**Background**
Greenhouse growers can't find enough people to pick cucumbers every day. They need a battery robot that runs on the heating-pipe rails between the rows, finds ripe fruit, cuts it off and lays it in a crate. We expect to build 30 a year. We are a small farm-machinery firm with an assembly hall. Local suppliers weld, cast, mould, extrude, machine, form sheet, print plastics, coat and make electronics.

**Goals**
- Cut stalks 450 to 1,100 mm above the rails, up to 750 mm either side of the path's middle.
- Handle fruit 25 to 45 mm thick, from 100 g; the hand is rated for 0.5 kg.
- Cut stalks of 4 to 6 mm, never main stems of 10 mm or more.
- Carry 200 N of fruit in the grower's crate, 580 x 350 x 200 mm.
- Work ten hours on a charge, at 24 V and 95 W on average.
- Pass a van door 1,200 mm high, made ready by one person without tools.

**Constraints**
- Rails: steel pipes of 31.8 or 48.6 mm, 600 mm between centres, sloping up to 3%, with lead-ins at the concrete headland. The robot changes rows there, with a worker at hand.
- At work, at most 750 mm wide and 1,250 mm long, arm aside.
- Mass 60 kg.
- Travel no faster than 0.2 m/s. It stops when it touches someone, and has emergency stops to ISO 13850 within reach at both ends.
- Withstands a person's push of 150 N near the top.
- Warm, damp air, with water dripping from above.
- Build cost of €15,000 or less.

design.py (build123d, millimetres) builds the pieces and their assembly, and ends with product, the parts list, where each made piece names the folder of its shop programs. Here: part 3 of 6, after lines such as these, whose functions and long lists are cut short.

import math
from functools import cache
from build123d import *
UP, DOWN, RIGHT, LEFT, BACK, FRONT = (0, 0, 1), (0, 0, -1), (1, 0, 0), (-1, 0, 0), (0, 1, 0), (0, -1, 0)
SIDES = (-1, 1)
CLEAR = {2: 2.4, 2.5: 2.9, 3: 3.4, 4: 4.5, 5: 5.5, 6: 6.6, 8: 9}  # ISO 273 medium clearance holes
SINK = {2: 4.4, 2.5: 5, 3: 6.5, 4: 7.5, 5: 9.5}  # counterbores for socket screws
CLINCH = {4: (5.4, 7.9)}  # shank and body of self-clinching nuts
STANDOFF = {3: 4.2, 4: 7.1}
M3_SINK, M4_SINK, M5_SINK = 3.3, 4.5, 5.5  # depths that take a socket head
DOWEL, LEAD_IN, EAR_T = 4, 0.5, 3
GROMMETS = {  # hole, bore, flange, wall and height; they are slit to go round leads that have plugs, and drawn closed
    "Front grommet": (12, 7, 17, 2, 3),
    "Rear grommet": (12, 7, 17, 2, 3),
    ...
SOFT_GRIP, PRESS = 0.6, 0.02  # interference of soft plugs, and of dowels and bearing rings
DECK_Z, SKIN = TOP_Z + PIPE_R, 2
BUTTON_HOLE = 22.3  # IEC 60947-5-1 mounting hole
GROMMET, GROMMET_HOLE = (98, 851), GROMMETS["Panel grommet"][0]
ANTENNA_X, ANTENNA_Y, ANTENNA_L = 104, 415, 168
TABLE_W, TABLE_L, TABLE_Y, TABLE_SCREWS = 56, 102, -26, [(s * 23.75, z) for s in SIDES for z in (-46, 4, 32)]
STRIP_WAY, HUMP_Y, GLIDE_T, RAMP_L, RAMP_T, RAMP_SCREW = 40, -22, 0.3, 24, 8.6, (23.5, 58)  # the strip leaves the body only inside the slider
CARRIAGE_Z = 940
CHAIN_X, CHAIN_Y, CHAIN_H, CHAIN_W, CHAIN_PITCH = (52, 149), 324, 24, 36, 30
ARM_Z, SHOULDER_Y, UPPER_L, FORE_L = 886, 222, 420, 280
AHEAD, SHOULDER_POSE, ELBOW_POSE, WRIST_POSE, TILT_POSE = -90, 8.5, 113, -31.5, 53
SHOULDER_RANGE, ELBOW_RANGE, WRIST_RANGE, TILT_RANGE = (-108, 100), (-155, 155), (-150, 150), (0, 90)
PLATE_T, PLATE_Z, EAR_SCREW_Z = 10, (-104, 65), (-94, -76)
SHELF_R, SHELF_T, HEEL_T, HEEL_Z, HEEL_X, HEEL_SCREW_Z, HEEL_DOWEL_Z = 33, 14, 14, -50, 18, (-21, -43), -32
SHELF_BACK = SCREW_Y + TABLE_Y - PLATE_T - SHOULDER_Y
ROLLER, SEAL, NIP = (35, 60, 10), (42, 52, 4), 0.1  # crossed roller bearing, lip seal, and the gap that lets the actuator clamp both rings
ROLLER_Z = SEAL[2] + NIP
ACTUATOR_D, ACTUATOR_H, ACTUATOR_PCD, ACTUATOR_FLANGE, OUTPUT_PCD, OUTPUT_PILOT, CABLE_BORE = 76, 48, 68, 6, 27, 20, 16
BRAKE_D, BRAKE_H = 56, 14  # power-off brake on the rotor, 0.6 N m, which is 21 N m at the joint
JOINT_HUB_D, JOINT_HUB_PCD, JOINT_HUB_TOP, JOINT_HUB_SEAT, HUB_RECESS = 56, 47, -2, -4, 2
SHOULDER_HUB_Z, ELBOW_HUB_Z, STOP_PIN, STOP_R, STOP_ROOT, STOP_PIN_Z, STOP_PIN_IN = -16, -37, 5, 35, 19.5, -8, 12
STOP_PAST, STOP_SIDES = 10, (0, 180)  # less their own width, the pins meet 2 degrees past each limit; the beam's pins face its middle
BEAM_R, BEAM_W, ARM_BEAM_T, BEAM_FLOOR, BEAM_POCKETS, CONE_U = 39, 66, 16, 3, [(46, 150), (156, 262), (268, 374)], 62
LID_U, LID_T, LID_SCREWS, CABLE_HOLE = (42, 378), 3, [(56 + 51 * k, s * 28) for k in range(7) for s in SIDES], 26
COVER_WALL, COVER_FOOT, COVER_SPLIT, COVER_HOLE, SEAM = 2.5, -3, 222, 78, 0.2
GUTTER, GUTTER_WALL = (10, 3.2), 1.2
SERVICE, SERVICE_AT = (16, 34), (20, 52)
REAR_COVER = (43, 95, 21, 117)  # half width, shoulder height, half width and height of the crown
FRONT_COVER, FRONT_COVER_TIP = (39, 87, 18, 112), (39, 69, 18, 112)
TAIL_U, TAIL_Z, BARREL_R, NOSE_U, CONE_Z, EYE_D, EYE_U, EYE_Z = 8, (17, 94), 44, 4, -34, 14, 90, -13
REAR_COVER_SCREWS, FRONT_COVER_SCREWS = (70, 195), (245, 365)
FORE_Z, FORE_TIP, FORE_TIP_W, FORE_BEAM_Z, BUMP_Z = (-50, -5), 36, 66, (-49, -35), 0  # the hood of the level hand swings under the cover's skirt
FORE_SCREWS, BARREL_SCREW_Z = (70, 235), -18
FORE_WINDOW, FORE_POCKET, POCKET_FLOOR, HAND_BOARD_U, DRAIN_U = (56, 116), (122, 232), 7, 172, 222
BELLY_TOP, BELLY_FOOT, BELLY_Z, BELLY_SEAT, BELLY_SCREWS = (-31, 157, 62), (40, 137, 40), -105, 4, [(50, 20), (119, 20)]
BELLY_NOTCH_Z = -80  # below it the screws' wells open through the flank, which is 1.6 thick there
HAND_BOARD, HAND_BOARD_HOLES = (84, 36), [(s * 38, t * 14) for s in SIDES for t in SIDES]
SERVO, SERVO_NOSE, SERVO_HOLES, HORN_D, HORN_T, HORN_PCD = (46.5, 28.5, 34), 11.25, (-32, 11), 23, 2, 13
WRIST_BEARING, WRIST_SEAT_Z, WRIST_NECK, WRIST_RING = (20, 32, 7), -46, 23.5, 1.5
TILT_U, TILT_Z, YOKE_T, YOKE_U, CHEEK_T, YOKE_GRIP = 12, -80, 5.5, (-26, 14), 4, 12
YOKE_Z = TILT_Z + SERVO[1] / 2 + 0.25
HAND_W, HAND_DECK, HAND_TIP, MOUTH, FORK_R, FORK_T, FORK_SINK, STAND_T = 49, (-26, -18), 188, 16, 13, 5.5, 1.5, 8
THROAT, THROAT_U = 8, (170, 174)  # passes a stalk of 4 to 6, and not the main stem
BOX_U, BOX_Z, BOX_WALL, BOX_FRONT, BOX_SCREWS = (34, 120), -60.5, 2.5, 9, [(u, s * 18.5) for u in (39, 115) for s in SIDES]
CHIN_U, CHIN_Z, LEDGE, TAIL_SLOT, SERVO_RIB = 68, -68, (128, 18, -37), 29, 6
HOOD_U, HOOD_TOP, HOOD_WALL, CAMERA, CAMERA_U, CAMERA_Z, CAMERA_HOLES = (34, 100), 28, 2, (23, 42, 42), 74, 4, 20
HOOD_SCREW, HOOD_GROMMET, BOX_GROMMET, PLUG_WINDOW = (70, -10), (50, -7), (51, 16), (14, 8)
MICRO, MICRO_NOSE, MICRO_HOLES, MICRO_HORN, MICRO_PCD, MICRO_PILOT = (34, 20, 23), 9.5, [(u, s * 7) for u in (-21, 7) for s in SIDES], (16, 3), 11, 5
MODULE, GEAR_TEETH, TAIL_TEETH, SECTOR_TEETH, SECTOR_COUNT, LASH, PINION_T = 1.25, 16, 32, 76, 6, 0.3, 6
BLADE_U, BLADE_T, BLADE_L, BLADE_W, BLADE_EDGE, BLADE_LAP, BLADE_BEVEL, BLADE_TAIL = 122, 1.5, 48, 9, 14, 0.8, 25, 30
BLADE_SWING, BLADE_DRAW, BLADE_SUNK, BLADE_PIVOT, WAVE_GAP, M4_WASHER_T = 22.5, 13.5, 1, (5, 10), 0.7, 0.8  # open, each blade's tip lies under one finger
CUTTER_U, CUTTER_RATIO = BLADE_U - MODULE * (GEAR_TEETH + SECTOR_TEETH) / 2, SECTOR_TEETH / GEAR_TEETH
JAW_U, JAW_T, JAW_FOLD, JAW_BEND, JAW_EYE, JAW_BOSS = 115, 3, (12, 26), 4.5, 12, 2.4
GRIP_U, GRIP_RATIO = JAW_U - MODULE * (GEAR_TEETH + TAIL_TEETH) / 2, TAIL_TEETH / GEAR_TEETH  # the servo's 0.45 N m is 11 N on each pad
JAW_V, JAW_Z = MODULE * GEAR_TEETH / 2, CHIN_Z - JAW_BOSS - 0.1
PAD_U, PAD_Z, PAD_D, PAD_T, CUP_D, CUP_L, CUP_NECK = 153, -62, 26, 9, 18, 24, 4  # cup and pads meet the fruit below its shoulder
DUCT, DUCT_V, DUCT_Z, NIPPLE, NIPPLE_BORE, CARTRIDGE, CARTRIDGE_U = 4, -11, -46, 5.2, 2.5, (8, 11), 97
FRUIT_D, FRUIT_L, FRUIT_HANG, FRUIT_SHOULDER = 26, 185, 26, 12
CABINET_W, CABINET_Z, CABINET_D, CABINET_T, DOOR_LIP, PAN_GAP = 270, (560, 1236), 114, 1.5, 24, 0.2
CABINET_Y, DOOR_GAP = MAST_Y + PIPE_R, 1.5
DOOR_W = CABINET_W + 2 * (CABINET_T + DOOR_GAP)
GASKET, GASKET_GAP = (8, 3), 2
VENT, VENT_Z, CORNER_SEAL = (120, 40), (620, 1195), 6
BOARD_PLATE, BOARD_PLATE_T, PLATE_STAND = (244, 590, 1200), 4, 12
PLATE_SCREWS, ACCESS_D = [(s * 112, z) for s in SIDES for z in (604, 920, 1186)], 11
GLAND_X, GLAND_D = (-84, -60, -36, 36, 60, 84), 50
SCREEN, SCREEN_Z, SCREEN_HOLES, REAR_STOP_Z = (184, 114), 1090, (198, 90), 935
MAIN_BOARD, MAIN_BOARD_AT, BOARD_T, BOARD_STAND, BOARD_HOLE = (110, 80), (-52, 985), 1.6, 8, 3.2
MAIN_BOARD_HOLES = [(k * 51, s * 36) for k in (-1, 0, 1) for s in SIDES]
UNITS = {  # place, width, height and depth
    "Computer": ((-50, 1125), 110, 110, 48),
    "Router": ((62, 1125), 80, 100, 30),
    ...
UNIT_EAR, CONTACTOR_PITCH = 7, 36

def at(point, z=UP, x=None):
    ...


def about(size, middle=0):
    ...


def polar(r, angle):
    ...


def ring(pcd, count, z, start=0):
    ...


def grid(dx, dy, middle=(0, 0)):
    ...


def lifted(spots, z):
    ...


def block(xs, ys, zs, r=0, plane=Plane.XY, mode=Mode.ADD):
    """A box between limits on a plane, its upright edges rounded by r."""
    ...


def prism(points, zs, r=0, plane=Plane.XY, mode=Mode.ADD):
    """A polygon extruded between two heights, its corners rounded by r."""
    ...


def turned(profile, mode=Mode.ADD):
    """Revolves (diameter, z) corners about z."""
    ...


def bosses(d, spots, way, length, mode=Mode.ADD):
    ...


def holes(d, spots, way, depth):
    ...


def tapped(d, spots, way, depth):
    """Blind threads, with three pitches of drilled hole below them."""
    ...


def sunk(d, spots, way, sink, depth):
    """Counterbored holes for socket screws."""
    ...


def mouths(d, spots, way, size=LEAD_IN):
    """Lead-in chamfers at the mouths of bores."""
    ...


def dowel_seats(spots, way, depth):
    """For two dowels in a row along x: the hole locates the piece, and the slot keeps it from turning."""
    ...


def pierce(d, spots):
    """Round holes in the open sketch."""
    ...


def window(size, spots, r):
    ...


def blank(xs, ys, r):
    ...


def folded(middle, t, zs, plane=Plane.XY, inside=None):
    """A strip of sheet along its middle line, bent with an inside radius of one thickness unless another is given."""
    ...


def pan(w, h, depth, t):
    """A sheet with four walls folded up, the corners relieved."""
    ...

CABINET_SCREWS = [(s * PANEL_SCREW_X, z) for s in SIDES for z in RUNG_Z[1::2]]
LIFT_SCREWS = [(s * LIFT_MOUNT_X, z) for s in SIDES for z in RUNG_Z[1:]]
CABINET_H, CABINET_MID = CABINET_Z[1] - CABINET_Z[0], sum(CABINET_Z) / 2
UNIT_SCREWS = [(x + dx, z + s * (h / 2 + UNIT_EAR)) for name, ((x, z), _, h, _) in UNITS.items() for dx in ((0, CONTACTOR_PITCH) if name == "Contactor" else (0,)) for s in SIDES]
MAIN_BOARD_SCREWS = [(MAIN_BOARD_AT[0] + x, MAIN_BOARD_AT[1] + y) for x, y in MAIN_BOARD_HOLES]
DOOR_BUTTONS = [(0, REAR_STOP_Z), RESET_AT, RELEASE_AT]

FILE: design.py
def make_cabinet():
    on_floor = lambda spots: [(x, z - CABINET_MID, 0) for x, z in spots]
    with BuildPart() as part:
        pan(CABINET_W, CABINET_H, CABINET_D, CABINET_T)
        holes(CLEAR[5], on_floor(LIFT_SCREWS), UP, CABINET_T)
        holes(STANDOFF[4], on_floor(PLATE_SCREWS), UP, CABINET_T)
        holes(GROMMET_HOLE, on_floor([(-GROMMET[0], GROMMET[1])]), UP, CABINET_T)
        holes(8.2, [(s * ANTENNA_X, CABINET_H / 2, ANTENNA_Y - CABINET_Y) for s in SIDES], FRONT, CABINET_T)
        holes(12.2, [(x, -CABINET_H / 2, GLAND_D) for x in GLAND_X], BACK, CABINET_T)
        holes(CLEAR[4], on_floor(CABINET_SCREWS), UP, CABINET_T)
    return part.part


def make_corner_seal():
    """A bead of sealant in one of the cabinet's relieved corners, about the corner's outside."""
    t = CABINET_T
    with BuildPart() as part:
        prism([(0, 0), (-t - CORNER_SEAL, 0), (-t - CORNER_SEAL, -t), (-t, -t - CORNER_SEAL), (0, -t - CORNER_SEAL)], (0, CABINET_D))
        with BuildPart(mode=Mode.PRIVATE) as sheet:
            pan(CABINET_W, CABINET_H, CABINET_D, t)
        add(Pos(-CABINET_W / 2, -CABINET_H / 2) * sheet.part, mode=Mode.SUBTRACT)
    return part.part


def make_door():
    """From its outer face inward."""
    on_face = lambda spots: [(-x, z - CABINET_MID, 0) for x, z in spots]
    with BuildPart() as part:
        pan(DOOR_W, CABINET_H + DOOR_W - CABINET_W, DOOR_LIP, CABINET_T)
        with BuildSketch():
            with Locations((0, SCREEN_Z - CABINET_MID)):
                RectangleRounded(SCREEN[0] + 1, SCREEN[1] + 1, 2)
            with Locations(*[(0, z - CABINET_MID) for z in VENT_Z]):
                RectangleRounded(*VENT, 2)
        extrude(amount=CABINET_T, mode=Mode.SUBTRACT)
        holes(CLEAR[3], on_face(grid(*SCREEN_HOLES, (0, SCREEN_Z))), UP, CABINET_T)
        holes(BUTTON_HOLE, on_face(DOOR_BUTTONS), UP, CABINET_T)
        holes(CLEAR[4], on_face(PLATE_SCREWS), UP, CABINET_T)
    return part.part


def make_vent():
    """Its louvres shed water outward; the filter mat behind them is left out."""
    w, h = VENT
    with BuildPart() as part:
        block(about(w + 10), about(h + 10), (0, 5), 4)
        block(about(w - 0.2), about(h - 0.2), (-8, 0), 2)
        for s in SIDES:
            prism([(s * (h / 2 - 0.1), -CABINET_T), (s * (h / 2 + 0.5), -CABINET_T), (s * (h / 2 - 0.1), -6)], about(16), plane=Plane.YZ)
        block(about(w - 3.4), about(h - 3.4), (-8, -1), 1, mode=Mode.SUBTRACT)
        for y in range(-12, 16, 7):
            prism([(y, -1), (y + 4, -1), (y - 2, 5), (y - 6, 5)], about(w - 8), plane=Plane.YZ, mode=Mode.SUBTRACT)
    return part.part


def make_door_gasket():
    """Keeps drips from running in under the door's lip."""
    with BuildPart() as part:
        for less, mode in ((0, Mode.ADD), (2 * GASKET[0], Mode.SUBTRACT)):
            block(about(CABINET_W - less), about(CABINET_H - less), (0, GASKET[1]), mode=mode)
    return part.part


def make_gear_plate():
    w, low, high = BOARD_PLATE
    with BuildPart() as part:
        with BuildSketch():
            blank(about(w), (low, high), 4)
            window((2 * GROMMET_HOLE, GROMMET_HOLE + 14), [(-GROMMET[0] - 20, GROMMET[1])], 14)
            pierce(CLEAR[4], PLATE_SCREWS)
            pierce(ACCESS_D, [(x, z) for x, z in LIFT_SCREWS if z < high])  # the lift comes off with the electrics in place
            pierce(4, UNIT_SCREWS)
            pierce(STANDOFF[3], MAIN_BOARD_SCREWS)
        extrude(amount=BOARD_PLATE_T)
    return part.part


def unit_case(name, r=2, less=0):
    """A bought unit's case with its two screw ears."""
    _, w, h, d = UNITS[name]
    block(about(14), about(h + 4 * UNIT_EAR), (0, EAR_T), 3)
    block(about(w), about(h), (0, d - less), r)
    holes(CLEAR[4], [(0, s * (h / 2 + UNIT_EAR), 0) for s in SIDES], UP, EAR_T)
    return w, h, d


def terminals(w, ys, z):
    for y in ys:
        block(about(w), about(12, y), (z - 8, z), 1)


def make_computer():
    with BuildPart() as part:
        w, h, d = unit_case("Computer", 5, 14)
        with Locations((0, 12, d - 7)):
            with GridLocations(8, 0, 13, 1):
                Box(2, h - 34, 14)
        block(about(w - 16), about(12, -h / 2 + 10), (d - 14, d), 1)
    return part.part


def make_router():
    with BuildPart() as part:
        w, h, d = unit_case("Router", 4, 6)
        terminals(w - 16, [-h / 2 + 10], d)
        bosses(8, [(s * 22, h / 2 - 10, d - 6) for s in SIDES], UP, 6)
    return part.part


def converter(name):
    w, h, d = unit_case(name, 2, 6)
    terminals(w - 10, [s * (h / 2 - 8) for s in SIDES], d)


def make_converter():
    with BuildPart() as part:
        converter("Converter")
    return part.part


def make_regulator():
    with BuildPart() as part:
        converter("Regulator")
    return part.part


def make_safety_relay():
    with BuildPart() as part:
        w, h, d = unit_case("Safety relay", 1, 6)
        terminals(w - 2, [s * (h / 2 - y) for s in SIDES for y in (7, 22)], d)
    return part.part


def make_contactor():
    with BuildPart() as part:
        w, h, d = unit_case("Contactor", 2, 6)
        terminals(w - 4, [-h / 2 + 8, 0, h / 2 - 8], d)
    return part.part


def make_fuse_block():
    with BuildPart() as part:
        w, h, d = unit_case("Fuse block", 3, 6)
        terminals(w - 8, [16 * k for k in range(-2, 3)], d)
    return part.part


def make_lift_driver():
    with BuildPart() as part:
        w, h, d = unit_case("Lift driver", 2, 6)
        terminals(w - 6, [-h / 2 + 8, 0, h / 2 - 8], d)
    return part.part


def make_travel_driver():
    with BuildPart() as part:
        w, h, d = unit_case("Travel driver", 2, 6)
        terminals(w - 6, [-h / 2 + 8, 0, h / 2 - 8], d)
    return part.part


def make_valve():
    with BuildPart() as part:
        w, h, d = unit_case("Valve", 2, 8)
        bosses(10, [(0, 18 * k, d - 8) for k in (-1, 0, 1)], UP, 8)
    return part.part


def make_pump():
    with BuildPart() as part:
        w, h, d = unit_case("Pump", 3, 40)
        block(about(w), (h / 2 - 38, h / 2), (6, d - 8), 4)
        bosses(36, [(0, -h / 2, 22)], BACK, h - 38)
        bosses(8, [(s * 12, h / 2 - 20, d - 8) for s in SIDES], UP, 8)
    return part.part


def make_screen():
    with BuildPart() as part:
        block(about(SCREEN[0] + 26), about(SCREEN[1] + 20), (0, 7), 6)
        block(about(SCREEN[0] - 24), about(SCREEN[1] - 20), (6.5, 7), 1, mode=Mode.SUBTRACT)
        block(about(SCREEN[0]), about(SCREEN[1]), (-22, 0), 3)
        holes(3, lifted(grid(*SCREEN_HOLES), 0), UP, 5.5)
    return part.part

def circuit_board(size, spots):
    with BuildPart() as part:
        with BuildSketch():
            Rectangle(*size)
            pierce(BOARD_HOLE, spots)
        extrude(amount=BOARD_T)
    return part.part


def make_control_board():
    return circuit_board(MAIN_BOARD, MAIN_BOARD_HOLES)


def make_hand_board():
    return circuit_board(HAND_BOARD, HAND_BOARD_HOLES)


# ---- Carriage, shoulder and elbow

HEEL_SCREWS = [(s * HEEL_X, z) for s in SIDES for z in HEEL_SCREW_Z]
HEEL_DOWELS = [(s * HEEL_X, HEEL_DOWEL_Z) for s in SIDES]
EAR_X = CHAIN_X[0] - CHAIN_H / 2 - SKIN
SHOULDER_CLOCK, ELBOW_CLOCK = 0, 45  # where the first screw of each hub stands


def hub_dowel(clock, z):
    return (*polar(JOINT_HUB_PCD / 2, clock + 45), z)


def make_carriage_plate():
    """About the carriage's middle, z toward the arm."""
    on_heel = lambda spots, z: [(x, y + ARM_Z - CARRIAGE_Z, z) for x, y in spots]
    half, ear = TABLE_W / 2, EAR_SCREW_Z[1] + 10
    with BuildPart() as part:
        prism([(-half, PLATE_Z[0]), (EAR_X, PLATE_Z[0]), (EAR_X, ear), (half, ear + 10), (half, PLATE_Z[1]), (-half, PLATE_Z[1])], (0, PLATE_T), 6)
        holes(CLEAR[4], lifted(TABLE_SCREWS, 0), UP, PLATE_T)
        holes(SINK[4], lifted(TABLE_SCREWS, PLATE_T), DOWN, M4_SINK)
        tapped(3, lifted(grid(*[2 * size for size in RAMP_SCREW]), 0), UP, 6)
        sunk(5, on_heel(HEEL_SCREWS, 0), UP, M5_SINK, PLATE_T)
        dowel_seats(on_heel(HEEL_DOWELS, 0), UP, PLATE_T)
        tapped(4, [(EAR_X, y, PLATE_T / 2) for y in EAR_SCREW_Z], LEFT, 7)
    return part.part


def hub_seat(z, clock, thickness):
    """The recess, screw holes and dowel hole that take a joint's hub, whose end face lies at z."""
    holes(JOINT_HUB_D, [(0, 0, z)], UP, HUB_RECESS)
    mouths(JOINT_HUB_D, [(0, 0, z + HUB_RECESS)], DOWN)
    sunk(4, ring(JOINT_HUB_PCD, 4, z + HUB_RECESS - thickness, clock), UP, M4_SINK, thickness)
    holes(DOWEL, [hub_dowel(clock, z)], DOWN, thickness)


def make_shelf():
    top = SHOULDER_HUB_Z + HUB_RECESS
    with BuildPart() as part:
        with BuildSketch(Plane.XY.offset(top)) as outline:
            Circle(SHELF_R)
            Rectangle(TABLE_W, SHELF_BACK, align=(Align.CENTER, Align.MIN))
            fillet(outline.vertices().filter_by_position(Axis.Y, 1, SHELF_R), 12)
        extrude(amount=-SHELF_T)
        block(about(TABLE_W), (SHELF_BACK - HEEL_T, SHELF_BACK), (HEEL_Z, top))
        hub_seat(SHOULDER_HUB_Z, SHOULDER_CLOCK + AHEAD, SHELF_T)
        tapped(5, [(x, SHELF_BACK, z) for x, z in HEEL_SCREWS if z > top - SHELF_T], FRONT, 13)
        holes(5, [(x, SHELF_BACK, z) for x, z in HEEL_SCREWS if z < top - SHELF_T], FRONT, HEEL_T)
        holes(DOWEL - PRESS, [(x, SHELF_BACK, z) for x, z in HEEL_DOWELS], FRONT, HEEL_T)
    return part.part


def stop_angles(k):
    """Where the stop pins stand in the shoulder's hub (0) and the elbow's (1)."""
    return [STOP_SIDES[k] + limit + s * STOP_PAST for s, limit in zip(SIDES, (SHOULDER_RANGE, ELBOW_RANGE)[k])]


def joint_hub(foot, clock, stops):
    """Carries the bearing's inner ring, the seal's lip and the stop pins, and is drawn against the actuator's output."""
    seat, flange, top = ROLLER[0] + PRESS, JOINT_HUB_D - 0.04, ROLLER_Z + ROLLER[2] - NIP
    turned([(CABLE_BORE, foot), (flange - 1, foot), (flange, foot + LEAD_IN), (flange, JOINT_HUB_TOP - LEAD_IN), (flange - 1, JOINT_HUB_TOP), (SEAL[0], JOINT_HUB_TOP), (SEAL[0], ROLLER_Z - LEAD_IN), (SEAL[0] - 1, ROLLER_Z),
            (seat, ROLLER_Z), (seat, top - LEAD_IN), (seat - 1, top), (OUTPUT_PILOT - 0.03, top), (OUTPUT_PILOT - 0.03, top + 1.5), (OUTPUT_PILOT - 1, top + 2), (CABLE_BORE, top + 2)])
    sunk(4, ring(OUTPUT_PCD, 4, foot, clock + 45), UP, JOINT_HUB_SEAT - foot, top - foot)
    tapped(4, ring(JOINT_HUB_PCD, 4, foot, clock), UP, 10)
    holes(DOWEL - PRESS, [hub_dowel(clock, foot)], UP, 9)
    for angle in stops:
        holes(STOP_PIN - PRESS, [(*polar(STOP_ROOT - 1, angle), STOP_PIN_Z)], (*polar(1, angle), 0), 12)


def make_shoulder_hub():
    with BuildPart() as part:
        joint_hub(SHOULDER_HUB_Z, SHOULDER_CLOCK, stop_angles(0))
    return part.part


def make_elbow_hub():
    with BuildPart() as part:
        joint_hub(ELBOW_HUB_Z, ELBOW_CLOCK, stop_angles(1))
        tapped(3, [(-JOINT_HUB_D / 2, 0, BARREL_SCREW_Z)], RIGHT, 6)
    return part.part


def make_roller_outer():
    with BuildPart() as part:
        turned([(48.2, 0), (ROLLER[1] - 0.6, 0), (ROLLER[1], 0.3), (ROLLER[1], ROLLER[2] - 0.3), (ROLLER[1] - 0.6, ROLLER[2]), (48.2, ROLLER[2]), (48.2, 8), (52.2, 5), (48.2, 2)])
    return part.part


def make_roller_inner():
    with BuildPart() as part:
        turned([(ROLLER[0], 0.6), (ROLLER[0] + 1.2, 0), (44, 0), (44, 2), (48, 2), (52, 5), (48, 8), (44, 8), (44, ROLLER[2]), (ROLLER[0], ROLLER[2])])
    return part.part


def make_lip_seal():
    with BuildPart() as part:
        turned([(SEAL[0] - 0.3, 0.6), (SEAL[0] + 5, 3), (SEAL[1] - 3, 3), (SEAL[1] - 3, 0), (SEAL[1], 0), (SEAL[1], SEAL[2] - 0.2), (SEAL[0] + 4, SEAL[2] - 0.2), (SEAL[0] - 0.3, 1.4)])
    return part.part


def make_actuator():
    """Gearbox, stator, encoder, driver and brake, from the mounting face up; its spigot clamps the bearing's outer ring."""
    top = ACTUATOR_H + BRAKE_H
    with BuildPart() as part:
        turned([(52, -2), (ROLLER[1] - 1, -2), (ROLLER[1] - 0.03, -1.5), (ROLLER[1] - 0.03, 0), (ACTUATOR_D, 0), (ACTUATOR_D, 36), (ACTUATOR_D - 4, 38), (ACTUATOR_D - 4, ACTUATOR_H - 2), (ACTUATOR_D - 8, ACTUATOR_H),
                (BRAKE_D, ACTUATOR_H), (BRAKE_D, top - 1), (BRAKE_D - 2, top), (OUTPUT_PILOT + 0.2, top), (OUTPUT_PILOT + 0.2, 8.2), (44.2, 8.2), (44.2, 0), (52, 0)])
        holes(CLEAR[3], ring(ACTUATOR_PCD, 6, 0, 30), UP, ACTUATOR_FLANGE)
        holes(9, ring(ACTUATOR_PCD + 2, 6, ACTUATOR_FLANGE, 30), UP, ACTUATOR_H)
        for s in SIDES:
            block(about(10, -19), about(9, s * 7), (top, top + 6), 1)
    return part.part


def make_actuator_output():
    with BuildPart() as part:
        turned([(OUTPUT_PILOT, -2), (44, -2), (44, 8), (OUTPUT_PILOT, 8), (OUTPUT_PILOT, ACTUATOR_H + BRAKE_H), (CABLE_BORE + 1, ACTUATOR_H + BRAKE_H), (CABLE_BORE + 1, 0.5), (OUTPUT_PILOT, 0.5)])
        holes(4, ring(OUTPUT_PCD, 4, -2), UP, 8.5)
    return part.part


def make_upper_beam():
    joints = [(0, 0), (UPPER_L, 0)]
    with BuildPart() as part:
        with BuildSketch() as outline:
            with Locations(*joints):
                Circle(BEAM_R)
            Rectangle(UPPER_L, BEAM_W, align=(Align.MIN, Align.CENTER))
            fillet(outline.vertices().filter_by_position(Axis.X, 1, UPPER_L - 1).filter_by(lambda v: abs(v.Y) > 1), 20)
        extrude(amount=ARM_BEAM_T)
        holes(SEAL[1], lifted(joints, 0), UP, ARM_BEAM_T)
        holes(ROLLER[1], lifted(joints, ROLLER_Z), UP, ARM_BEAM_T)
        mouths(ROLLER[1], lifted(joints, ARM_BEAM_T), DOWN)
        for us in BEAM_POCKETS:
            block(us, about(BEAM_W - 20), (BEAM_FLOOR, ARM_BEAM_T), 7, mode=Mode.SUBTRACT)
        holes(CABLE_HOLE, [(CONE_U, 0, 0)], UP, BEAM_FLOOR)
        tapped(3, lifted(LID_SCREWS, ARM_BEAM_T), DOWN, 6)
        for (u, _), side in zip(joints, STOP_SIDES):
            tapped(3, [(u + x, y, z) for x, y, z in ring(ACTUATOR_PCD, 6, ARM_BEAM_T, 30)], DOWN, 7)
            holes(STOP_PIN - PRESS, [(u + polar(STOP_R, side)[0], 0, 0)], UP, STOP_PIN_IN + 1)
        for s in SIDES:
            tapped(3, [(u, s * BEAM_W / 2, ARM_BEAM_T / 2) for u in REAR_COVER_SCREWS + FRONT_COVER_SCREWS], (0, -s, 0), 6)
    return part.part


def make_beam_lid():
    """Closes the beam's pockets to a box, which takes the twist of the bent arm."""
    with BuildPart() as part:
        with BuildSketch():
            blank(LID_U, about(BEAM_W), 3)
            pierce(CLEAR[3], LID_SCREWS)
            pierce(CABLE_HOLE, [(CONE_U, 0)])
        extrude(amount=LID_T)
    return part.part


# ---- Covers of the upper arm


def cover_loft(rows, wall, mode):
    """Lofts chamfered sections (x, sizes), drawn in by the wall."""
    sections = []
    for x, (half, shoulder, crown, top) in rows:
        side = [(half - wall, COVER_FOOT + wall), (half - wall, shoulder - 0.4 * wall), (crown - 0.4 * wall, top - wall)]
        with BuildSketch(Plane.YZ.offset(x)) as section:
            Polygon(*side, *[(-y, z) for y, z in reversed(side)], align=None)
            fillet(section.vertices(), 4 - wall)
        sections.append(section.sketch.face())
    loft(sections, ruled=True, mode=mode)


def cover_bosses(us, half, beam, z):
    """Pillars from the wall to the beam's side, for recessed screws."""
    for s in SIDES:
        bosses(10, [(u, s * beam / 2, z) for u in us], (0, s, 0), half - beam / 2 - 1)
        holes(CLEAR[3], [(u, s * beam / 2, z) for u in us], (0, s, 0), 20)
        holes(6.2, [(u, s * (beam / 2 + EAR_T), z) for u in us], (0, s, 0), 20)


@cache
def rear_cover():
    half, shoulder, crown, top = REAR_COVER
    with BuildPart() as part:
        for wall, mode in ((0, Mode.ADD), (COVER_WALL, Mode.SUBTRACT)):
            cover_loft([(TAIL_U + wall, (half, shoulder, crown - 2, top - 5)), (TAIL_U + 6 + wall, REAR_COVER), (COVER_SPLIT - 14, REAR_COVER), (COVER_SPLIT, FRONT_COVER)], wall, mode)
            with BuildSketch(Plane.XY.offset(TAIL_Z[0] - wall)):
                Circle(half - wall)
                Rectangle(TAIL_U + 4, 2 * (half - wall), align=(Align.MIN, Align.CENTER))
            extrude(amount=TAIL_Z[1] - TAIL_Z[0] - 3, mode=mode)
            turned([(0, TAIL_Z[1] - 3 - wall), (2 * (half - wall) - 0.2, TAIL_Z[1] - 3 - wall), (2 * (half - wall) - 6, TAIL_Z[1] - wall), (0, TAIL_Z[1] - wall)], mode)
            with BuildSketch(Plane((CONE_U + 3, 0, COVER_FOOT + 0.5 + 1.2 * wall))):
                SlotOverall(52 - 2 * wall, 44 - 2 * wall)
            with BuildSketch(Plane((CONE_U + 1, 0, CONE_Z))):
                SlotOverall(32 - 2 * wall, 28 - 2 * wall)
            loft(mode=mode)
        block((0, TAIL_U + 4), about(2 * (half - COVER_WALL)), (COVER_FOOT + COVER_WALL, TAIL_Z[0]), mode=Mode.SUBTRACT)
        holes(COVER_HOLE, [(0, 0, COVER_FOOT)], UP, COVER_WALL + 1)
        cover_bosses(REAR_COVER_SCREWS, half, BEAM_W, ARM_BEAM_T / 2)
        block(*map(about, SERVICE, SERVICE_AT), about(2 * half), 2, Plane.XZ, Mode.SUBTRACT)  # service window at the shoulder actuator
        bosses(EYE_D + 4, [(EYE_U, 0, EYE_Z)], LEFT, 10)  # the camera is caught between the halves
        holes(EYE_D, [(EYE_U, 0, EYE_Z)], LEFT, 10)
        holes(EYE_D + 3, [(EYE_U - 10, 0, EYE_Z)], LEFT, 4)
    return part.part


@cache
def front_cover():
    half, ledge, _, top = FRONT_COVER_TIP
    with BuildPart() as part:
        for wall, mode in ((0, Mode.ADD), (COVER_WALL, Mode.SUBTRACT)):
            with BuildPart(mode=mode):
                cover_loft([(COVER_SPLIT + SEAM, FRONT_COVER), (UPPER_L - 80, FRONT_COVER_TIP), (UPPER_L + BARREL_R, FRONT_COVER_TIP)], wall, Mode.ADD)
                with BuildSketch(Plane.XY.offset(COVER_FOOT)):
                    Rectangle(UPPER_L, 2 * BARREL_R, align=(Align.MIN, Align.CENTER))
                    with Locations((UPPER_L, 0)):
                        Circle(BARREL_R - 1 - wall)
                extrude(amount=top - COVER_FOOT, mode=Mode.INTERSECT)
                nose = UPPER_L + NOSE_U - 1.35 * wall
                prism([(nose, top), (nose + 39, ledge), (nose + 80, ledge), (nose + 80, top)], about(100), plane=Plane.XZ, mode=Mode.SUBTRACT)
                with BuildPart() as barrel:
                    bosses(2 * (BARREL_R - wall), [(UPPER_L, 0, COVER_FOOT + wall)], UP, ledge - COVER_FOOT - 2 * wall + 0.5)
                    fillet(barrel.edges().group_by(Axis.Z)[-1], 3 - wall)
        holes(COVER_HOLE, [(UPPER_L, 0, COVER_FOOT)], UP, COVER_WALL + 1)
        cover_bosses(FRONT_COVER_SCREWS, half, BEAM_W, ARM_BEAM_T / 2)
    return part.part


def half_of(whole, side, gutter=None):
    """With the closed end, open end and crown height of a gutter, which takes what drips through the seam away from the actuator."""
    with BuildPart() as part:
        add(whole)
        split(bisect_by=Plane((0, side * SEAM / 2, 0), z_dir=(0, side, 0)))
        if gutter:
            (closed, mouth, crown), (width, depth) = gutter, GUTTER
            top = crown - COVER_WALL
            block((closed, mouth), about(width), (top - depth, top - SEAM))
            block((closed, mouth), (2, width / 2), (top - depth, top + 1))
            block((closed + math.copysign(GUTTER_WALL, mouth - closed), mouth), (GUTTER_WALL - width / 2, 2), (top - depth + GUTTER_WALL, top), mode=Mode.SUBTRACT)
    return part.part


def make_left_rear_cover():
    return half_of(rear_cover(), 1, (TAIL_U + 10, COVER_SPLIT - 16, REAR_COVER[3]))


def make_right_rear_cover():
    return half_of(rear_cover(), -1)


def make_left_front_cover():
    return half_of(front_cover(), 1, (UPPER_L - 2, COVER_SPLIT + 6, FRONT_COVER[3]))


def make_right_front_cover():
    return half_of(front_cover(), -1)


def make_window_plug():
    with BuildPart() as part:
        for more, zs in ((2, (0, 1)), (0, (-COVER_WALL, 0)), (1, (-COVER_WALL - 1, -COVER_WALL))):
            block(about(SERVICE[0] + more), about(SERVICE[1] + more), zs, 2 + more / 2)
    return part.part


def make_survey_camera():
    with BuildPart() as part:
        turned([(0, -12), (EYE_D + 2, -12), (EYE_D + 2, -10), (EYE_D, -10), (EYE_D, 0), (EYE_D + 2, 0), (EYE_D + 2, 3), (10, 3), (9, 2), (0, 2.5)])
    return part.part


# ---- Forearm and wrist

HAND_BOARD_SCREWS = [(HAND_BOARD_U + u, v) for u, v in HAND_BOARD_HOLES]
BELLY_SPOTS = [(u, s * v) for s in SIDES for u, v in BELLY_SCREWS]
WRIST_SERVO_SCREWS = [(FORE_L + SERVO_HOLES[0], s * SERVO_HOLES[1]) for s in SIDES]


def forearm_plan(z, less):
    """The forearm from above: the elbow's barrel, tapering to a rounded tip."""
    r, tip = BARREL_R - less, FORE_TIP_W / 2 - less
    lean = math.degrees(math.asin((BARREL_R - FORE_TIP_W / 2) / (FORE_L + FORE_TIP)))
    x, y = polar(r, 90 - lean)
    with BuildSketch(Plane.XY.offset(z)) as plan:
        with BuildLine():
            Polyline((x, y), (FORE_L + FORE_TIP - less, tip), (FORE_L + FORE_TIP - less, -tip), (x, -y))
            ThreePointArc((x, -y), (-r, 0), (x, y))
        make_face()
        fillet(plan.vertices().group_by(Axis.X)[-1], 18 - less)
    return plan.sketch


def make_fore_beam():
    low, top = FORE_BEAM_Z
    with BuildPart() as part:
        extrude(forearm_plan(low, COVER_WALL + 0.3), top - low)
        hub_seat(ELBOW_HUB_Z, ELBOW_CLOCK, top - low)
        with BuildSketch(Plane.XY.offset(low)):
            with Locations((12, 0)):
                SlotCenterToCenter(24, CABLE_BORE + 2)
        extrude(amount=top - low, mode=Mode.SUBTRACT)
        block(FORE_WINDOW, about(28), (low, top), 7, mode=Mode.SUBTRACT)
        block(FORE_POCKET, about(46), (low + POCKET_FLOOR, top), 7, mode=Mode.SUBTRACT)
        block((FORE_L + SERVO_NOSE - SERVO[0] - 0.1, FORE_L + SERVO_NOSE + 0.1), about(SERVO[1] + 0.2), (top - HORN_T, top), 3.5, mode=Mode.SUBTRACT)
        holes(WRIST_BEARING[1] - PRESS, [(FORE_L, 0, WRIST_SEAT_Z)], UP, top - WRIST_SEAT_Z)
        holes(WRIST_NECK + 2.5, [(FORE_L, 0, WRIST_SEAT_Z)], DOWN, 2)  # O-ring seat
        holes(WRIST_NECK + 0.5, [(FORE_L, 0, low)], UP, top - low)
        holes(CLEAR[2.5], lifted(WRIST_SERVO_SCREWS, low), UP, top - low)
        holes(CLEAR[4], [(DRAIN_U, 0, low)], UP, POCKET_FLOOR)
        holes(3, lifted(HAND_BOARD_SCREWS + BELLY_SPOTS, low), UP, top - low)
        for spot, way in fore_screws(COVER_WALL + 0.3):
            tapped(3, [spot], -way, 6)
    return part.part


def fore_screws(less):
    """Where the cover's screws cross the forearm's outline drawn in by less, and the way their heads face."""
    lean = math.asin((BARREL_R - FORE_TIP_W / 2) / (FORE_L + FORE_TIP))
    for s in SIDES:
        out = Vector(math.sin(lean), s * math.cos(lean), 0)
        for u in FORE_SCREWS:
            yield out * (BARREL_R - less) + Vector(math.cos(lean), -s * math.sin(lean), 0) * u + Vector(0, 0, sum(FORE_BEAM_Z) / 2), out


def make_fore_cover():
    """One piece, with no seam over the hand board."""
    low, top = FORE_Z
    bump = (FORE_L + SERVO_NOSE - SERVO[0] - 1, FORE_L + SERVO_NOSE + 1)
    with BuildPart() as part:
        extrude(forearm_plan(low, 0), top - low)
        fillet(part.edges().group_by(Axis.Z)[-1], 2.5)
        chamfer(part.edges().group_by(Axis.Z)[0], 1.5)
        block((bump[0] - 4, bump[1] + 4), about(SERVO[1] + 10), (top, BUMP_Z), 8)
        chamfer(part.edges().group_by(Axis.Z)[-1], 3)
        extrude(forearm_plan(low, COVER_WALL), top - low - COVER_WALL, mode=Mode.SUBTRACT)
        block(bump, about(SERVO[1] + 2), (low, BUMP_Z - COVER_WALL), 4, mode=Mode.SUBTRACT)
        holes(COVER_HOLE, [(0, 0, top)], DOWN, COVER_WALL)
        bosses(7, [(1 - BARREL_R, 0, BARREL_SCREW_Z)], RIGHT, BARREL_R - 1 - JOINT_HUB_D / 2)
        holes(CLEAR[3], [(-BARREL_R, 0, BARREL_SCREW_Z)], RIGHT, BARREL_R)
        holes(6.2, [(-BARREL_R, 0, BARREL_SCREW_Z)], RIGHT, 1)
        for spot, way in fore_screws(0):
            bosses(8, [spot - way], -way, COVER_WALL - 0.7)
            holes(CLEAR[3], [spot], -way, 4)
    return part.part


@cache
def belly():
    """Holds the cables' twist below the elbow, and lets them out toward the hand."""
    top = FORE_BEAM_Z[0]
    with BuildPart() as part:
        for wall, mode in ((0, Mode.ADD), (COVER_WALL, Mode.SUBTRACT)):
            for (start, end, width), z, r in ((BELLY_TOP, top, 26), (BELLY_FOOT, BELLY_Z + wall, 10)):
                with BuildSketch(Plane.XY.offset(z)):
                    blank((start + wall * (1.7 if z == top else 0.4), end - wall), about(width - 2 * wall), r - wall)
            loft(mode=mode)
            if not wall:
                outside = part.part
        with BuildPart():
            bosses(10, lifted(BELLY_SPOTS, top), DOWN, top - BELLY_Z)
            add(outside, mode=Mode.INTERSECT)
        holes(CLEAR[3], lifted(BELLY_SPOTS, top), DOWN, BELLY_SEAT)
        holes(SINK[3], lifted(BELLY_SPOTS, top - BELLY_SEAT), DOWN, top - BELLY_Z)
        for u, v in BELLY_SPOTS:
            block(about(SINK[3], u), (v, math.copysign(BELLY_TOP[2] / 2, v)), (BELLY_Z, BELLY_NOTCH_Z), mode=Mode.SUBTRACT)
        holes(19, [(BELLY_FOOT[1] - 16, 0, BELLY_Z + 20)], (1, 0, -1), 40)
    return part.part


def make_left_belly():
    return half_of(belly(), 1)


def make_right_belly():
    return half_of(belly(), -1)


def make_servo():
    """From the face that carries the horn, downward; the body lies toward -x."""
    length, width, height = SERVO
    with BuildPart() as part:
        block((SERVO_NOSE - length, SERVO_NOSE), about(width), (-height, 0), 3.5)
        holes(10.2, [(0, 0, 0)], DOWN, height)
        holes(18.2, [(0, 0, 0), (0, 0, 3.2 - height)], DOWN, 3.2)
        holes(2.5, [(SERVO_HOLES[0], s * SERVO_HOLES[1], z) for s in SIDES for z in (0, 6 - height)], DOWN, 6)
        block((SERVO_NOSE - length, SERVO_NOSE - length + 2), about(10), about(8, -height / 2), mode=Mode.SUBTRACT)
    return part.part


def horn(z, way):
    """A horn outside the face at z, with its hub inside."""
    bosses(HORN_D, [(0, 0, z + way * 0.2)], (0, 0, way), HORN_T - 0.2)
    bosses(18, [(0, 0, z + way * 0.2)], (0, 0, -way), 3.2)
    holes(2.5, ring(HORN_PCD, 4, z + way * HORN_T, 45), (0, 0, -way), 4.8)


def make_wrist_horn():
    with BuildPart() as part:
        bosses(10, [(0, 0, 0)], DOWN, SERVO[2])
        horn(0, 1)
    return part.part


def make_tilt_horns():
    """Horn, shaft and idler."""
    with BuildPart() as part:
        bosses(10, [(0, 0, 0)], DOWN, SERVO[2])
        horn(0, 1)
        horn(-SERVO[2], -1)
    return part.part


YOKE_SCREWS = [(TILT_U + SERVO_HOLES[0], TILT_Z + s * SERVO_HOLES[1]) for s in SIDES]


def make_yoke():
    """About the wrist's axis."""
    inside, top = SERVO[2] / 2, WRIST_SEAT_Z + WRIST_BEARING[2]
    with BuildPart() as part:
        block(YOKE_U, about(2 * (inside + CHEEK_T)), (YOKE_Z, YOKE_Z + YOKE_T))
        for s in SIDES:
            block((YOKE_U[0], YOKE_U[0] + 12), (s * inside, s * (inside + CHEEK_T)), (TILT_Z - SERVO[1] / 2 - 0.75, YOKE_Z))
            holes(CLEAR[2.5], [(u, s * inside, z) for u, z in YOKE_SCREWS], (0, s, 0), CHEEK_T)
        turned([(0, YOKE_Z), (WRIST_NECK, YOKE_Z), (WRIST_NECK, WRIST_SEAT_Z - LEAD_IN), (WRIST_NECK - 1, WRIST_SEAT_Z), (WRIST_BEARING[0], WRIST_SEAT_Z), (WRIST_BEARING[0], top - LEAD_IN), (WRIST_BEARING[0] - 1, top), (0, top)])
        sunk(2.5, ring(HORN_PCD, 4, YOKE_Z, 45), UP, top - YOKE_GRIP - YOKE_Z, top - YOKE_Z)
    return part.part


# ---- Hand

MICRO_Z, GRIP_Z = BOX_Z + BOX_WALL, CHIN_Z + BOX_WALL
CUTTER_Z, BLADE_Z = MICRO_Z + MICRO[2], HAND_DECK[0] + BLADE_SUNK - BLADE_T
PIVOT_Z = BLADE_Z - BLADE_T - WAVE_GAP
CUTTER_SCREWS = [(CUTTER_U + u, v) for u, v in MICRO_HOLES]
GRIP_SCREWS = [(GRIP_U - u, JAW_V + v) for u, v in MICRO_HOLES[:2]]
JAW_PIVOTS = [(JAW_U, s * JAW_V, CHIN_Z - JAW_BOSS) for s in SIDES]
FIXED_BLADE = [(-BLADE_TAIL, -7), (BLADE_EDGE, -BLADE_W), (BLADE_L - 8, -BLADE_W + 2), (BLADE_L, -2), (BLADE_L, BLADE_LAP), (BLADE_EDGE, BLADE_LAP), (6, 7), (-BLADE_TAIL, 7)]


def make_hand_body():
    """Fork, deck, camera stand and the two fingers that keep the main stem out of the blades."""
    low, top = HAND_DECK
    half, inside = HAND_W / 2, SERVO[2] / 2 + HORN_T
    with BuildPart() as part:
        side = [(22, half), (BLADE_U + 14, half), (HAND_TIP - 20, half - 3), (HAND_TIP, MOUTH / 2 + 7), (HAND_TIP, MOUTH / 2 + 4),
                (THROAT_U[1], THROAT / 2), (THROAT_U[0], THROAT / 2), (THROAT_U[0] - 6, MOUTH / 2), (BLADE_U + 22, MOUTH / 2), (BLADE_U + 16, 3)]
        prism(side + [(u, -v) for u, v in reversed(side)], HAND_DECK, 1.2)
        prism([(HAND_TIP - 34, top), (HAND_TIP + 1, low + 2.5), (HAND_TIP + 1, top)], about(HAND_W), plane=Plane.XZ, mode=Mode.SUBTRACT)
        for s in SIDES:
            with BuildSketch(Plane.XZ.offset(s * inside)):
                Circle(FORK_R)
                Polygon(polar(FORK_R, 62), polar(FORK_R, -122), (23, low), (HOOD_U[0] - SEAM, low), (HOOD_U[0] - SEAM, -3), align=None)
            extrude(amount=s * FORK_T)
        for s in SIDES:
            sunk(2.5, [(u, s * half, z) for u, z, _ in ring(HORN_PCD, 4, 0, 45)], (0, -s, 0), FORK_SINK, FORK_T)
        block((23, HOOD_U[0] - SEAM), about(2 * inside), (top, -6))
        block((CAMERA_U - STAND_T, CAMERA_U), about(HAND_W - 2 * HOOD_WALL - 0.2), (top, CAMERA_Z + 8))
        holes(CLEAR[3], [(CAMERA_U, s * CAMERA_HOLES / 2, CAMERA_Z) for s in SIDES], LEFT, STAND_T)
        block(about(PLUG_WINDOW[0]), about(PLUG_WINDOW[1], HOOD_GROMMET[1] - 1), (CAMERA_U - STAND_T, CAMERA_U), 2, Plane.YZ, Mode.SUBTRACT)  # for the camera's USB-C plug, 12.4 x 6.5
        for s in SIDES:
            holes(2.2, [(HOOD_SCREW[0], s * half, HOOD_SCREW[1])], (0, -s, 0), 11)
        with BuildSketch(Plane((BLADE_U, 0, low), x_dir=(*polar(1, -BLADE_SWING / 2), 0), z_dir=UP)):  # the fixed blade stands proud of its pocket
            Polygon(*FIXED_BLADE, align=None)
            offset(amount=0.25, kind=Kind.INTERSECTION)
        extrude(amount=BLADE_SUNK, mode=Mode.SUBTRACT)
        holes(MODULE * (GEAR_TEETH + 2) + 2, [(CUTTER_U, 0, low)], UP, 3)  # room for the pinion and its screws
        holes(BLADE_PIVOT[0] + 0.2, [(BLADE_U, 0, low)], UP, top - low)
        holes(10, [(BLADE_U, 0, PIVOT_Z + BLADE_PIVOT[1])], UP, top - low)
        holes(3.2, lifted(BOX_SCREWS, low), UP, top - low)
    return part.part


def make_hood():
    front = HOOD_U[1]
    with BuildPart() as part:
        for wall, mode in ((0, Mode.ADD), (HOOD_WALL, Mode.SUBTRACT)):
            with BuildPart(mode=mode) as shape:
                foot = HAND_DECK[1]
                prism([(HOOD_U[0] + wall, foot), (front - wall, foot), (front - wall, HOOD_TOP - wall), (CAMERA_U - 4 + wall / 2, HOOD_TOP - wall), (56 + wall / 2, 11 - wall), (HOOD_U[0] + wall, 2 - wall)], about(HAND_W - 2 * wall), plane=Plane.XZ)
                if not wall:
                    fillet(shape.edges().filter_by(lambda edge: edge.center().Z > foot + 1), 3)
        block(about(33), about(33, CAMERA_Z), (front - HOOD_WALL, front), 4, Plane.YZ, Mode.SUBTRACT)
        holes(3.2, [(HOOD_SCREW[0], -HAND_W / 2, HOOD_SCREW[1])], BACK, HAND_W)
        holes(GROMMETS["Hood grommet"][0], [(HOOD_GROMMET[0], HAND_W / 2, HOOD_GROMMET[1])], FRONT, HOOD_WALL)
    return part.part


def make_depth_camera():
    depth, width, height = CAMERA
    with BuildPart() as part:
        block(about(width), about(height), (0, depth), 7, Plane.YZ)
        holes(6, [(depth, s * 9, 0) for s in SIDES], LEFT, 0.6)
        holes(3, [(0, s * CAMERA_HOLES / 2, 0) for s in SIDES], RIGHT, 5)
    return part.part


def make_servo_box():
    """Carries both servos in close pockets, the pivots of the blades and jaws, and the cup, with the air duct in its front wall."""
    top, (back, front), inside = HAND_DECK[0], BOX_U, about(HAND_W - 2 * BOX_WALL)
    wall, duct_u, slot_z = front - BOX_FRONT, front - 4, BLADE_Z - BLADE_T - 0.3
    cutter, gripper = about(MICRO[0] + 0.2, CUTTER_U + MICRO_NOSE - MICRO[0] / 2), about(MICRO[0] + 0.2, GRIP_U - MICRO_NOSE + MICRO[0] / 2)
    fall = Vector(0, -DUCT_V, PAD_Z - DUCT_Z)
    with BuildPart() as part:
        block(BOX_U, about(HAND_W), (BOX_Z, top), 4)
        block((CHIN_U, front), about(HAND_W), (CHIN_Z, BOX_Z), 4)
        block((wall, LEDGE[0]), about(LEDGE[1]), (LEDGE[2], top), 4)
        block((back + BOX_WALL, wall), inside, (MICRO_Z, top), 1.5, mode=Mode.SUBTRACT)
        for us in ((back + BOX_WALL, cutter[0] + 3), (cutter[1] - 12, gripper[0])):  # ribs that tie the cutter's servo to both walls
            block(us, inside, (MICRO_Z, MICRO_Z + SERVO_RIB))
        bosses(8, lifted(BOX_SCREWS[:2], MICRO_Z), UP, top - MICRO_Z)
        block(cutter, about(MICRO[1] + 0.2), (MICRO_Z, top), 2, mode=Mode.SUBTRACT)
        block(gripper, about(MICRO[1] + 0.2, JAW_V), (GRIP_Z, top), 2, mode=Mode.SUBTRACT)
        block((gripper[0], wall), (inside[0], -BOX_WALL), (GRIP_Z, MICRO_Z), 1.5, mode=Mode.SUBTRACT)
        holes(2.2, lifted(BOX_SCREWS, top), DOWN, 9.5)
        block((wall - 1, LEDGE[0]), about(TAIL_SLOT), (slot_z, top), mode=Mode.SUBTRACT)  # with their pivot out, both blades draw out through this slot
        holes(10.6, [(BLADE_U, 0, PIVOT_Z)], UP, WAVE_GAP)
        holes(5, [(BLADE_U, 0, PIVOT_Z)], DOWN, 7)
        bosses(8, JAW_PIVOTS, UP, JAW_BOSS)
        holes(4, JAW_PIVOTS, UP, 6)
        holes(MICRO_HORN[0] + 1, [(GRIP_U, JAW_V, CHIN_Z)], UP, BOX_WALL)
        holes(CLEAR[2], lifted(CUTTER_SCREWS, BOX_Z) + lifted(GRIP_SCREWS, CHIN_Z), UP, BOX_WALL)
        holes(SINK[2], lifted(CUTTER_SCREWS, BOX_Z), DOWN, BOX_Z - CHIN_Z)
        holes(GROMMETS["Box grommet"][0], [(BOX_GROMMET[0], s * BOX_GROMMET[1], BOX_Z) for s in SIDES], UP, BOX_WALL)
        bosses(CARTRIDGE[0] + 4, [(CARTRIDGE_U, DUCT_V, DUCT_Z)], RIGHT, wall - CARTRIDGE_U)
        holes(CARTRIDGE[0] + 0.3, [(CARTRIDGE_U, DUCT_V, DUCT_Z)], RIGHT, CARTRIDGE[1])
        holes(DUCT - 1, [(CARTRIDGE_U, DUCT_V, DUCT_Z)], RIGHT, duct_u + 1 - CARTRIDGE_U)
        holes(DUCT, [Vector(duct_u, DUCT_V, DUCT_Z) - fall.normalized() * DUCT / 2], fall, fall.length + DUCT)
        bosses(NIPPLE, [(front, 0, PAD_Z)], RIGHT, CUP_NECK + 0.5)
        with Locations(at((front + CUP_NECK + 0.5, 0, PAD_Z), RIGHT)):  # the barb behind the cup's neck
            Cone(NIPPLE / 2 + 0.7, NIPPLE / 2 - 0.3, 2.5, align=(Align.CENTER, Align.CENTER, Align.MIN))
        holes(NIPPLE_BORE, [(duct_u, 0, PAD_Z)], RIGHT, 12)
    return part.part


def make_cartridge():
    d, length = CARTRIDGE
    with BuildPart() as part:
        turned([(DUCT, 2), (d + 1.5, 2), (d + 1.5, 0), (d, 0), (d, -length), (DUCT - 1, -length), (DUCT - 1, 1 - length), (DUCT, 1 - length)])
    return part.part


def make_micro_servo():
    """From the face that carries the horn, downward; the body lies toward -x."""
    length, width, height = MICRO
    with BuildPart() as part:
        block((MICRO_NOSE - length, MICRO_NOSE), about(width), (-height, 0), 2)
        holes(6.2, [(0, 0, 0)], DOWN, 8)
        holes(2, lifted(MICRO_HOLES, 0) + lifted(MICRO_HOLES, 5 - height), DOWN, 5)
    return part.part


def make_micro_horn():
    d, t = MICRO_HORN
    with BuildPart() as part:
        turned([(0, -7.9), (6, -7.9), (6, 0.1), (d, 0.1), (d, t), (MICRO_PILOT - 0.03, t), (MICRO_PILOT - 0.03, t + 1.5), (MICRO_PILOT - 1, t + 2), (0, t + 2)])
        holes(2, ring(MICRO_PCD, 4, t), DOWN, t - 0.1)
    return part.part

def gear(teeth, first, count, hub=None):
    """Some involute teeth, the first centred on that angle, on a whole disc or on a sector that narrows to a hub of that radius."""
    pitch, step = MODULE * teeth / 2, 360 / teeth
    base, root, tip = pitch * math.cos(math.radians(20)), pitch - 1.25 * MODULE, pitch + MODULE
    involute = lambda r: math.sqrt((r / base) ** 2 - 1) - math.acos(base / r)
    half = lambda r: math.degrees((math.pi * MODULE / 2 - LASH / 2) / (2 * pitch) + involute(pitch) - involute(r))
    foot = max(base, root + 0.3)
    with BuildSketch() as wheel:
        Circle(root)
        if hub:
            ends = first - step / 2, first + (count - 0.5) * step
            Polygon(polar(hub, ends[0] - 90), polar(root, ends[0]), *[polar(2 * root, end) for end in ends], polar(root, ends[1]), polar(hub, ends[1] + 90), align=None, mode=Mode.INTERSECT)
        for k in range(count):
            middle = first + k * step
            flanks = [[polar(root - 0.5, middle + s * half(foot))] + [polar(r, middle + s * half(r)) for r in (foot, pitch, tip)] for s in SIDES]
            with BuildLine():
                for flank in flanks:
                    Line(*flank[:2])
                    ThreePointArc(*flank[1:])
                for end in (0, -1):
                    Line(flanks[0][end], flanks[1][end])
            make_face()
    return wheel.sketch


def make_pinion():
    with BuildPart() as part:
        extrude(gear(GEAR_TEETH, 180 / GEAR_TEETH, GEAR_TEETH), PINION_T, dir=UP)
        holes(CLEAR[2], ring(MICRO_PCD, 4, 0), UP, PINION_T)
        holes(MICRO_PILOT, [(0, 0, 0)], UP, PINION_T)
    return part.part


def bevel(side):
    """The ground edge; the blade's flat face lies at z = 0."""
    run = (BLADE_T + 0.1) / math.tan(math.radians(BLADE_BEVEL))
    prism([(-side * BLADE_LAP, 0), (side * (run - BLADE_LAP), -side * (BLADE_T + 0.1)), (-side * BLADE_LAP, -side * (BLADE_T + 0.1))], (BLADE_EDGE, BLADE_L), plane=Plane.YZ, mode=Mode.SUBTRACT)


def make_fixed_blade():
    with BuildPart() as part:
        prism(FIXED_BLADE, (0, BLADE_T))
        holes(BLADE_PIVOT[0] + 0.2, [(0, 0, 0)], UP, BLADE_T)
        bevel(-1)
    return part.part


def make_moving_blade():
    """Its tail is the gear sector that the pinion drives."""
    with BuildPart() as part:
        with BuildSketch():
            Polygon(*[(u, -v) for u, v in FIXED_BLADE[1:-1]][::-1], (-4, 7), (-4, -6), align=None)
            add(gear(SECTOR_TEETH, 180 + BLADE_SWING / 2 - (SECTOR_COUNT - 1) * 360 / SECTOR_TEETH, SECTOR_COUNT, 6))
            pierce(BLADE_PIVOT[0] + 0.2, [(0, 0)])
        extrude(amount=BLADE_T, dir=DOWN)
        bevel(1)
    return part.part


def finger(side, first, count):
    """About its pivot, from its top face down: a toothed plate, and a finger folded up from it to carry the pad."""
    u, v, z = PAD_U - JAW_U, FRUIT_D / 2 + PAD_T - JAW_V, PAD_Z - JAW_Z
    (start, end), edge, top = JAW_FOLD, v - JAW_BEND, z + JAW_EYE / 2
    with BuildSketch() as plate:
        add(gear(GEAR_TEETH, first, count))
        Polygon(*[(x, side * y) for x, y in [(0, -2), (7, -1), (end, -1), (end, edge), (start, edge), (-3, 7)]][::side], align=None)
    extrude(plate.sketch, -JAW_T)
    folded([(side * (edge - 2), -JAW_T / 2), (side * (v + JAW_T / 2), -JAW_T / 2), (side * (v + JAW_T / 2), top)], JAW_T, JAW_FOLD, Plane.YZ, JAW_BEND)
    block((end, u), (side * v, side * (v + JAW_T)), (JAW_BEND, top))
    bosses(JAW_EYE, [(u, side * v, z)], (0, side, 0), JAW_T)
    holes(5, [(u, side * v, z)], (0, side, 0), JAW_T)


def make_driven_jaw():
    """Its tail is the gear sector that the grip pinion drives."""
    with BuildPart() as part:
        finger(1, -90 - 2 * 360 / GEAR_TEETH, 4)
        extrude(gear(TAIL_TEETH, 180 - 3 * 360 / TAIL_TEETH, 5, 2), JAW_T, dir=DOWN)
        holes(4.1, [(0, 0, 0)], DOWN, JAW_T)
    return part.part


def make_idle_jaw():
    with BuildPart() as part:
        finger(-1, 90 - 1.5 * 360 / GEAR_TEETH, 5)
        holes(4.1, [(0, 0, 0)], DOWN, JAW_T)
    return part.part


def make_pad():
    """A soft bellows pad; its stem is pulled through the jaw."""
    with BuildPart() as part:
        turned([(0, -JAW_T - 2), (5, -JAW_T - 2), (6, -JAW_T), (5, -JAW_T), (5, 0), (14, 0), (PAD_D - 2, 2), (PAD_D - 5, 4), (PAD_D, 7), (PAD_D, PAD_T), (PAD_D - 4, PAD_T), (10, PAD_T - 2), (0, PAD_T - 2)])
    return part.part


def make_suction_cup():
    """Drawn as it lies on the slanting fruit: the bellows bent and shortened, the lip wrapped round."""
    slant, reach = TILT_POSE - FRUIT_HANG, PAD_U - BOX_U[1]
    squeeze = (reach - FRUIT_D / 2 / math.cos(math.radians(slant)) - CUP_NECK) / (CUP_L - CUP_NECK)
    folds = [(10, 0), (10, CUP_NECK), (CUP_D - 3, 7.5), (11, 11), (CUP_D - 3, 14.5), (11, 18), (CUP_D, CUP_L + 5)]
    with BuildPart() as part:
        for mode in (Mode.ADD, Mode.SUBTRACT):
            sections = []
            for d, z in folds:
                free = max(z - CUP_NECK, 0)
                with BuildSketch(Plane(Pos(0, 0, z - free * (1 - squeeze)) * Rot(0, slant * min(free / (CUP_L - CUP_NECK), 1), 0))) as fold:
                    Circle((d if mode == Mode.ADD else d - 3 if free else NIPPLE - SOFT_GRIP) / 2)
                sections.append(fold.sketch.face())
            loft(sections, ruled=True, mode=mode)
        with Locations(Pos(0, 0, reach) * Rot(0, 90 + slant, 0)):
            Cylinder(FRUIT_D / 2 - 0.2, 3 * CUP_D, mode=Mode.SUBTRACT)
    return part.part


def make_cucumber():
    with BuildPart() as part:
        with BuildSketch(Plane.XZ):
            with BuildLine():
                Spline((0, 16), (8, 12), (FRUIT_D / 2, 0), tangents=((1, 0), (0, -1)))
                Line((FRUIT_D / 2, 0), (FRUIT_D / 2, 70 - FRUIT_L))
                Spline((FRUIT_D / 2, 70 - FRUIT_L), (9, 34 - FRUIT_L), (0, 16 - FRUIT_L), tangents=((0, -1), (-1, -0.4)))
                Line((0, 16 - FRUIT_L), (0, 16))
            make_face()
        revolve(axis=Axis.Z)
    return part.part


# ---- Standard parts

HEADS = {  # diameter, height and socket
    "ISO4762": {2: (3.8, 2, 1.5), 2.5: (4.5, 2.5, 2), 3: (5.5, 3, 2.5), 4: (7, 4, 3), 5: (8.5, 5, 4), 6: (10, 6, 5)},
    "ISO7380": {3: (5.7, 1.65, 2), 4: (7.6, 2.2, 2.5), 5: (9.5, 2.75, 3), 6: (10.5, 3.3, 4), 8: (14, 4.4, 5)},
    "ISO10642": {3: (6.72, 1.86, 2), 4: (8.96, 2.48, 2.5), 5: (11.2, 3.1, 3)},
    "TAPPING": {2.9: (5.5, 2.4, 2)},
}


def socket(across, top, depth):
    prism([(x, y) for x, y, _ in ring(across / math.cos(math.pi / 6), 6, 0)], (top - depth, top), mode=Mode.SUBTRACT)


def make_screw(standard):
    kind, size = standard.split()
    d, length = map(float, size.lstrip("M").split("x"))
    head, high, key = HEADS[kind][d]
    point = 0.8 * d if kind == "TAPPING" else 0.12 * d
    crown = [(head, 0.9 * high), (0.9 * head, high)] if kind == "ISO4762" else [(head, 0.15 * high), (0.9 * head, 0.4 * high), (0.55 * head, high)]
    top = 0 if kind == "ISO10642" else high
    with BuildPart() as part:
        turned([(0, -length), (max(d - 2 * point, 0.2 * d), -length), (d, point - length), (d, top - high), (head, 0), *(crown if top else []), (0, top)])
        socket(key, top, 0.55 * high)
    return part.part


def shoulder_screw(d, length, thread, thread_l, head, high):
    """From the shoulder's end: the thread below, the shoulder and head above."""
    with BuildPart() as part:
        turned([(0, -thread_l), (thread - 0.8, -thread_l), (thread, 0.4 - thread_l), (thread, 0), (d, 0), (d, length), (head, length), (head, length + high), (0, length + high)])
        socket(d / 2, length + high, high / 2)
    return part.part


def nut(d, across, high, collar=0):
    with BuildPart() as part:
        prism([(x, y) for x, y, _ in ring(across / math.cos(math.pi / 6), 6, 0)], (0, high))
        turned([(0, 0), (0.98 * across, 0), (1.2 * across, 0.08 * across), (1.2 * across, high - 0.08 * across), (0.98 * across, high), (0, high)], Mode.INTERSECT)
        if collar:
            turned([(0, high), (0.94 * across, high), (0.8 * across, high + collar), (0, high + collar)])
        holes(d, [(0, 0, 0)], UP, high + collar)
    return part.part


def sleeve(bore, d, start, end):
    """Washers, inserts and standoffs."""
    with BuildPart() as part:
        turned([(bore, start), (d, start), (d, end), (bore, end)])
    return part.part


def bearing_rings(bore, d, width):
    """The balls are drawn as a rib of the outer ring that runs in the inner ring's raceway."""
    race, middle = round(bore + 0.32 * (d - bore), 1), width / 2
    rings = []
    for face, rib in ((bore, race), (d, race + 0.6)):
        with BuildPart() as part:
            turned([(face, 0), (rib, 0), (rib, middle - 0.8), (rib - 1.6, middle), (rib, middle + 0.8), (rib, width), (face, width)])
        rings.append(part.part)
    return rings


def clinch_nut(d):
    shank, body = CLINCH[d]
    with BuildPart() as part:
        turned([(d, -0.9), (shank, -0.9), (shank, 0), (body, 0), (body, 2), (d, 2)])
    return part.part


def dowel(d, length):
    with BuildPart() as part:
        turned([(0, 0), (0.8 * d, 0), (d, 0.1 * d), (d, length - 0.1 * d), (0.8 * d, length), (0, length)])
    return part.part


def pillar(d, across, length, stud):
    with BuildPart() as part:
        prism([(x, y) for x, y, _ in ring(across / math.cos(math.pi / 6), 6, 0)], (0, length))
        bosses(d, [(0, 0, 0)], DOWN, stud)
        holes(d, [(0, 0, length)], DOWN, stud)
    return part.part


def make_gland():
    with BuildPart() as part:
        turned([(7, -8), (12, -8), (12, 7), (16.8, 7), (16.8, 17), (12, 22), (7, 22)])
        prism([(x, y) for x, y, _ in ring(17.3, 6, 0)], (0, 3.5))
        holes(7, [(0, 0, 0)], UP, 3.5)
    return part.part
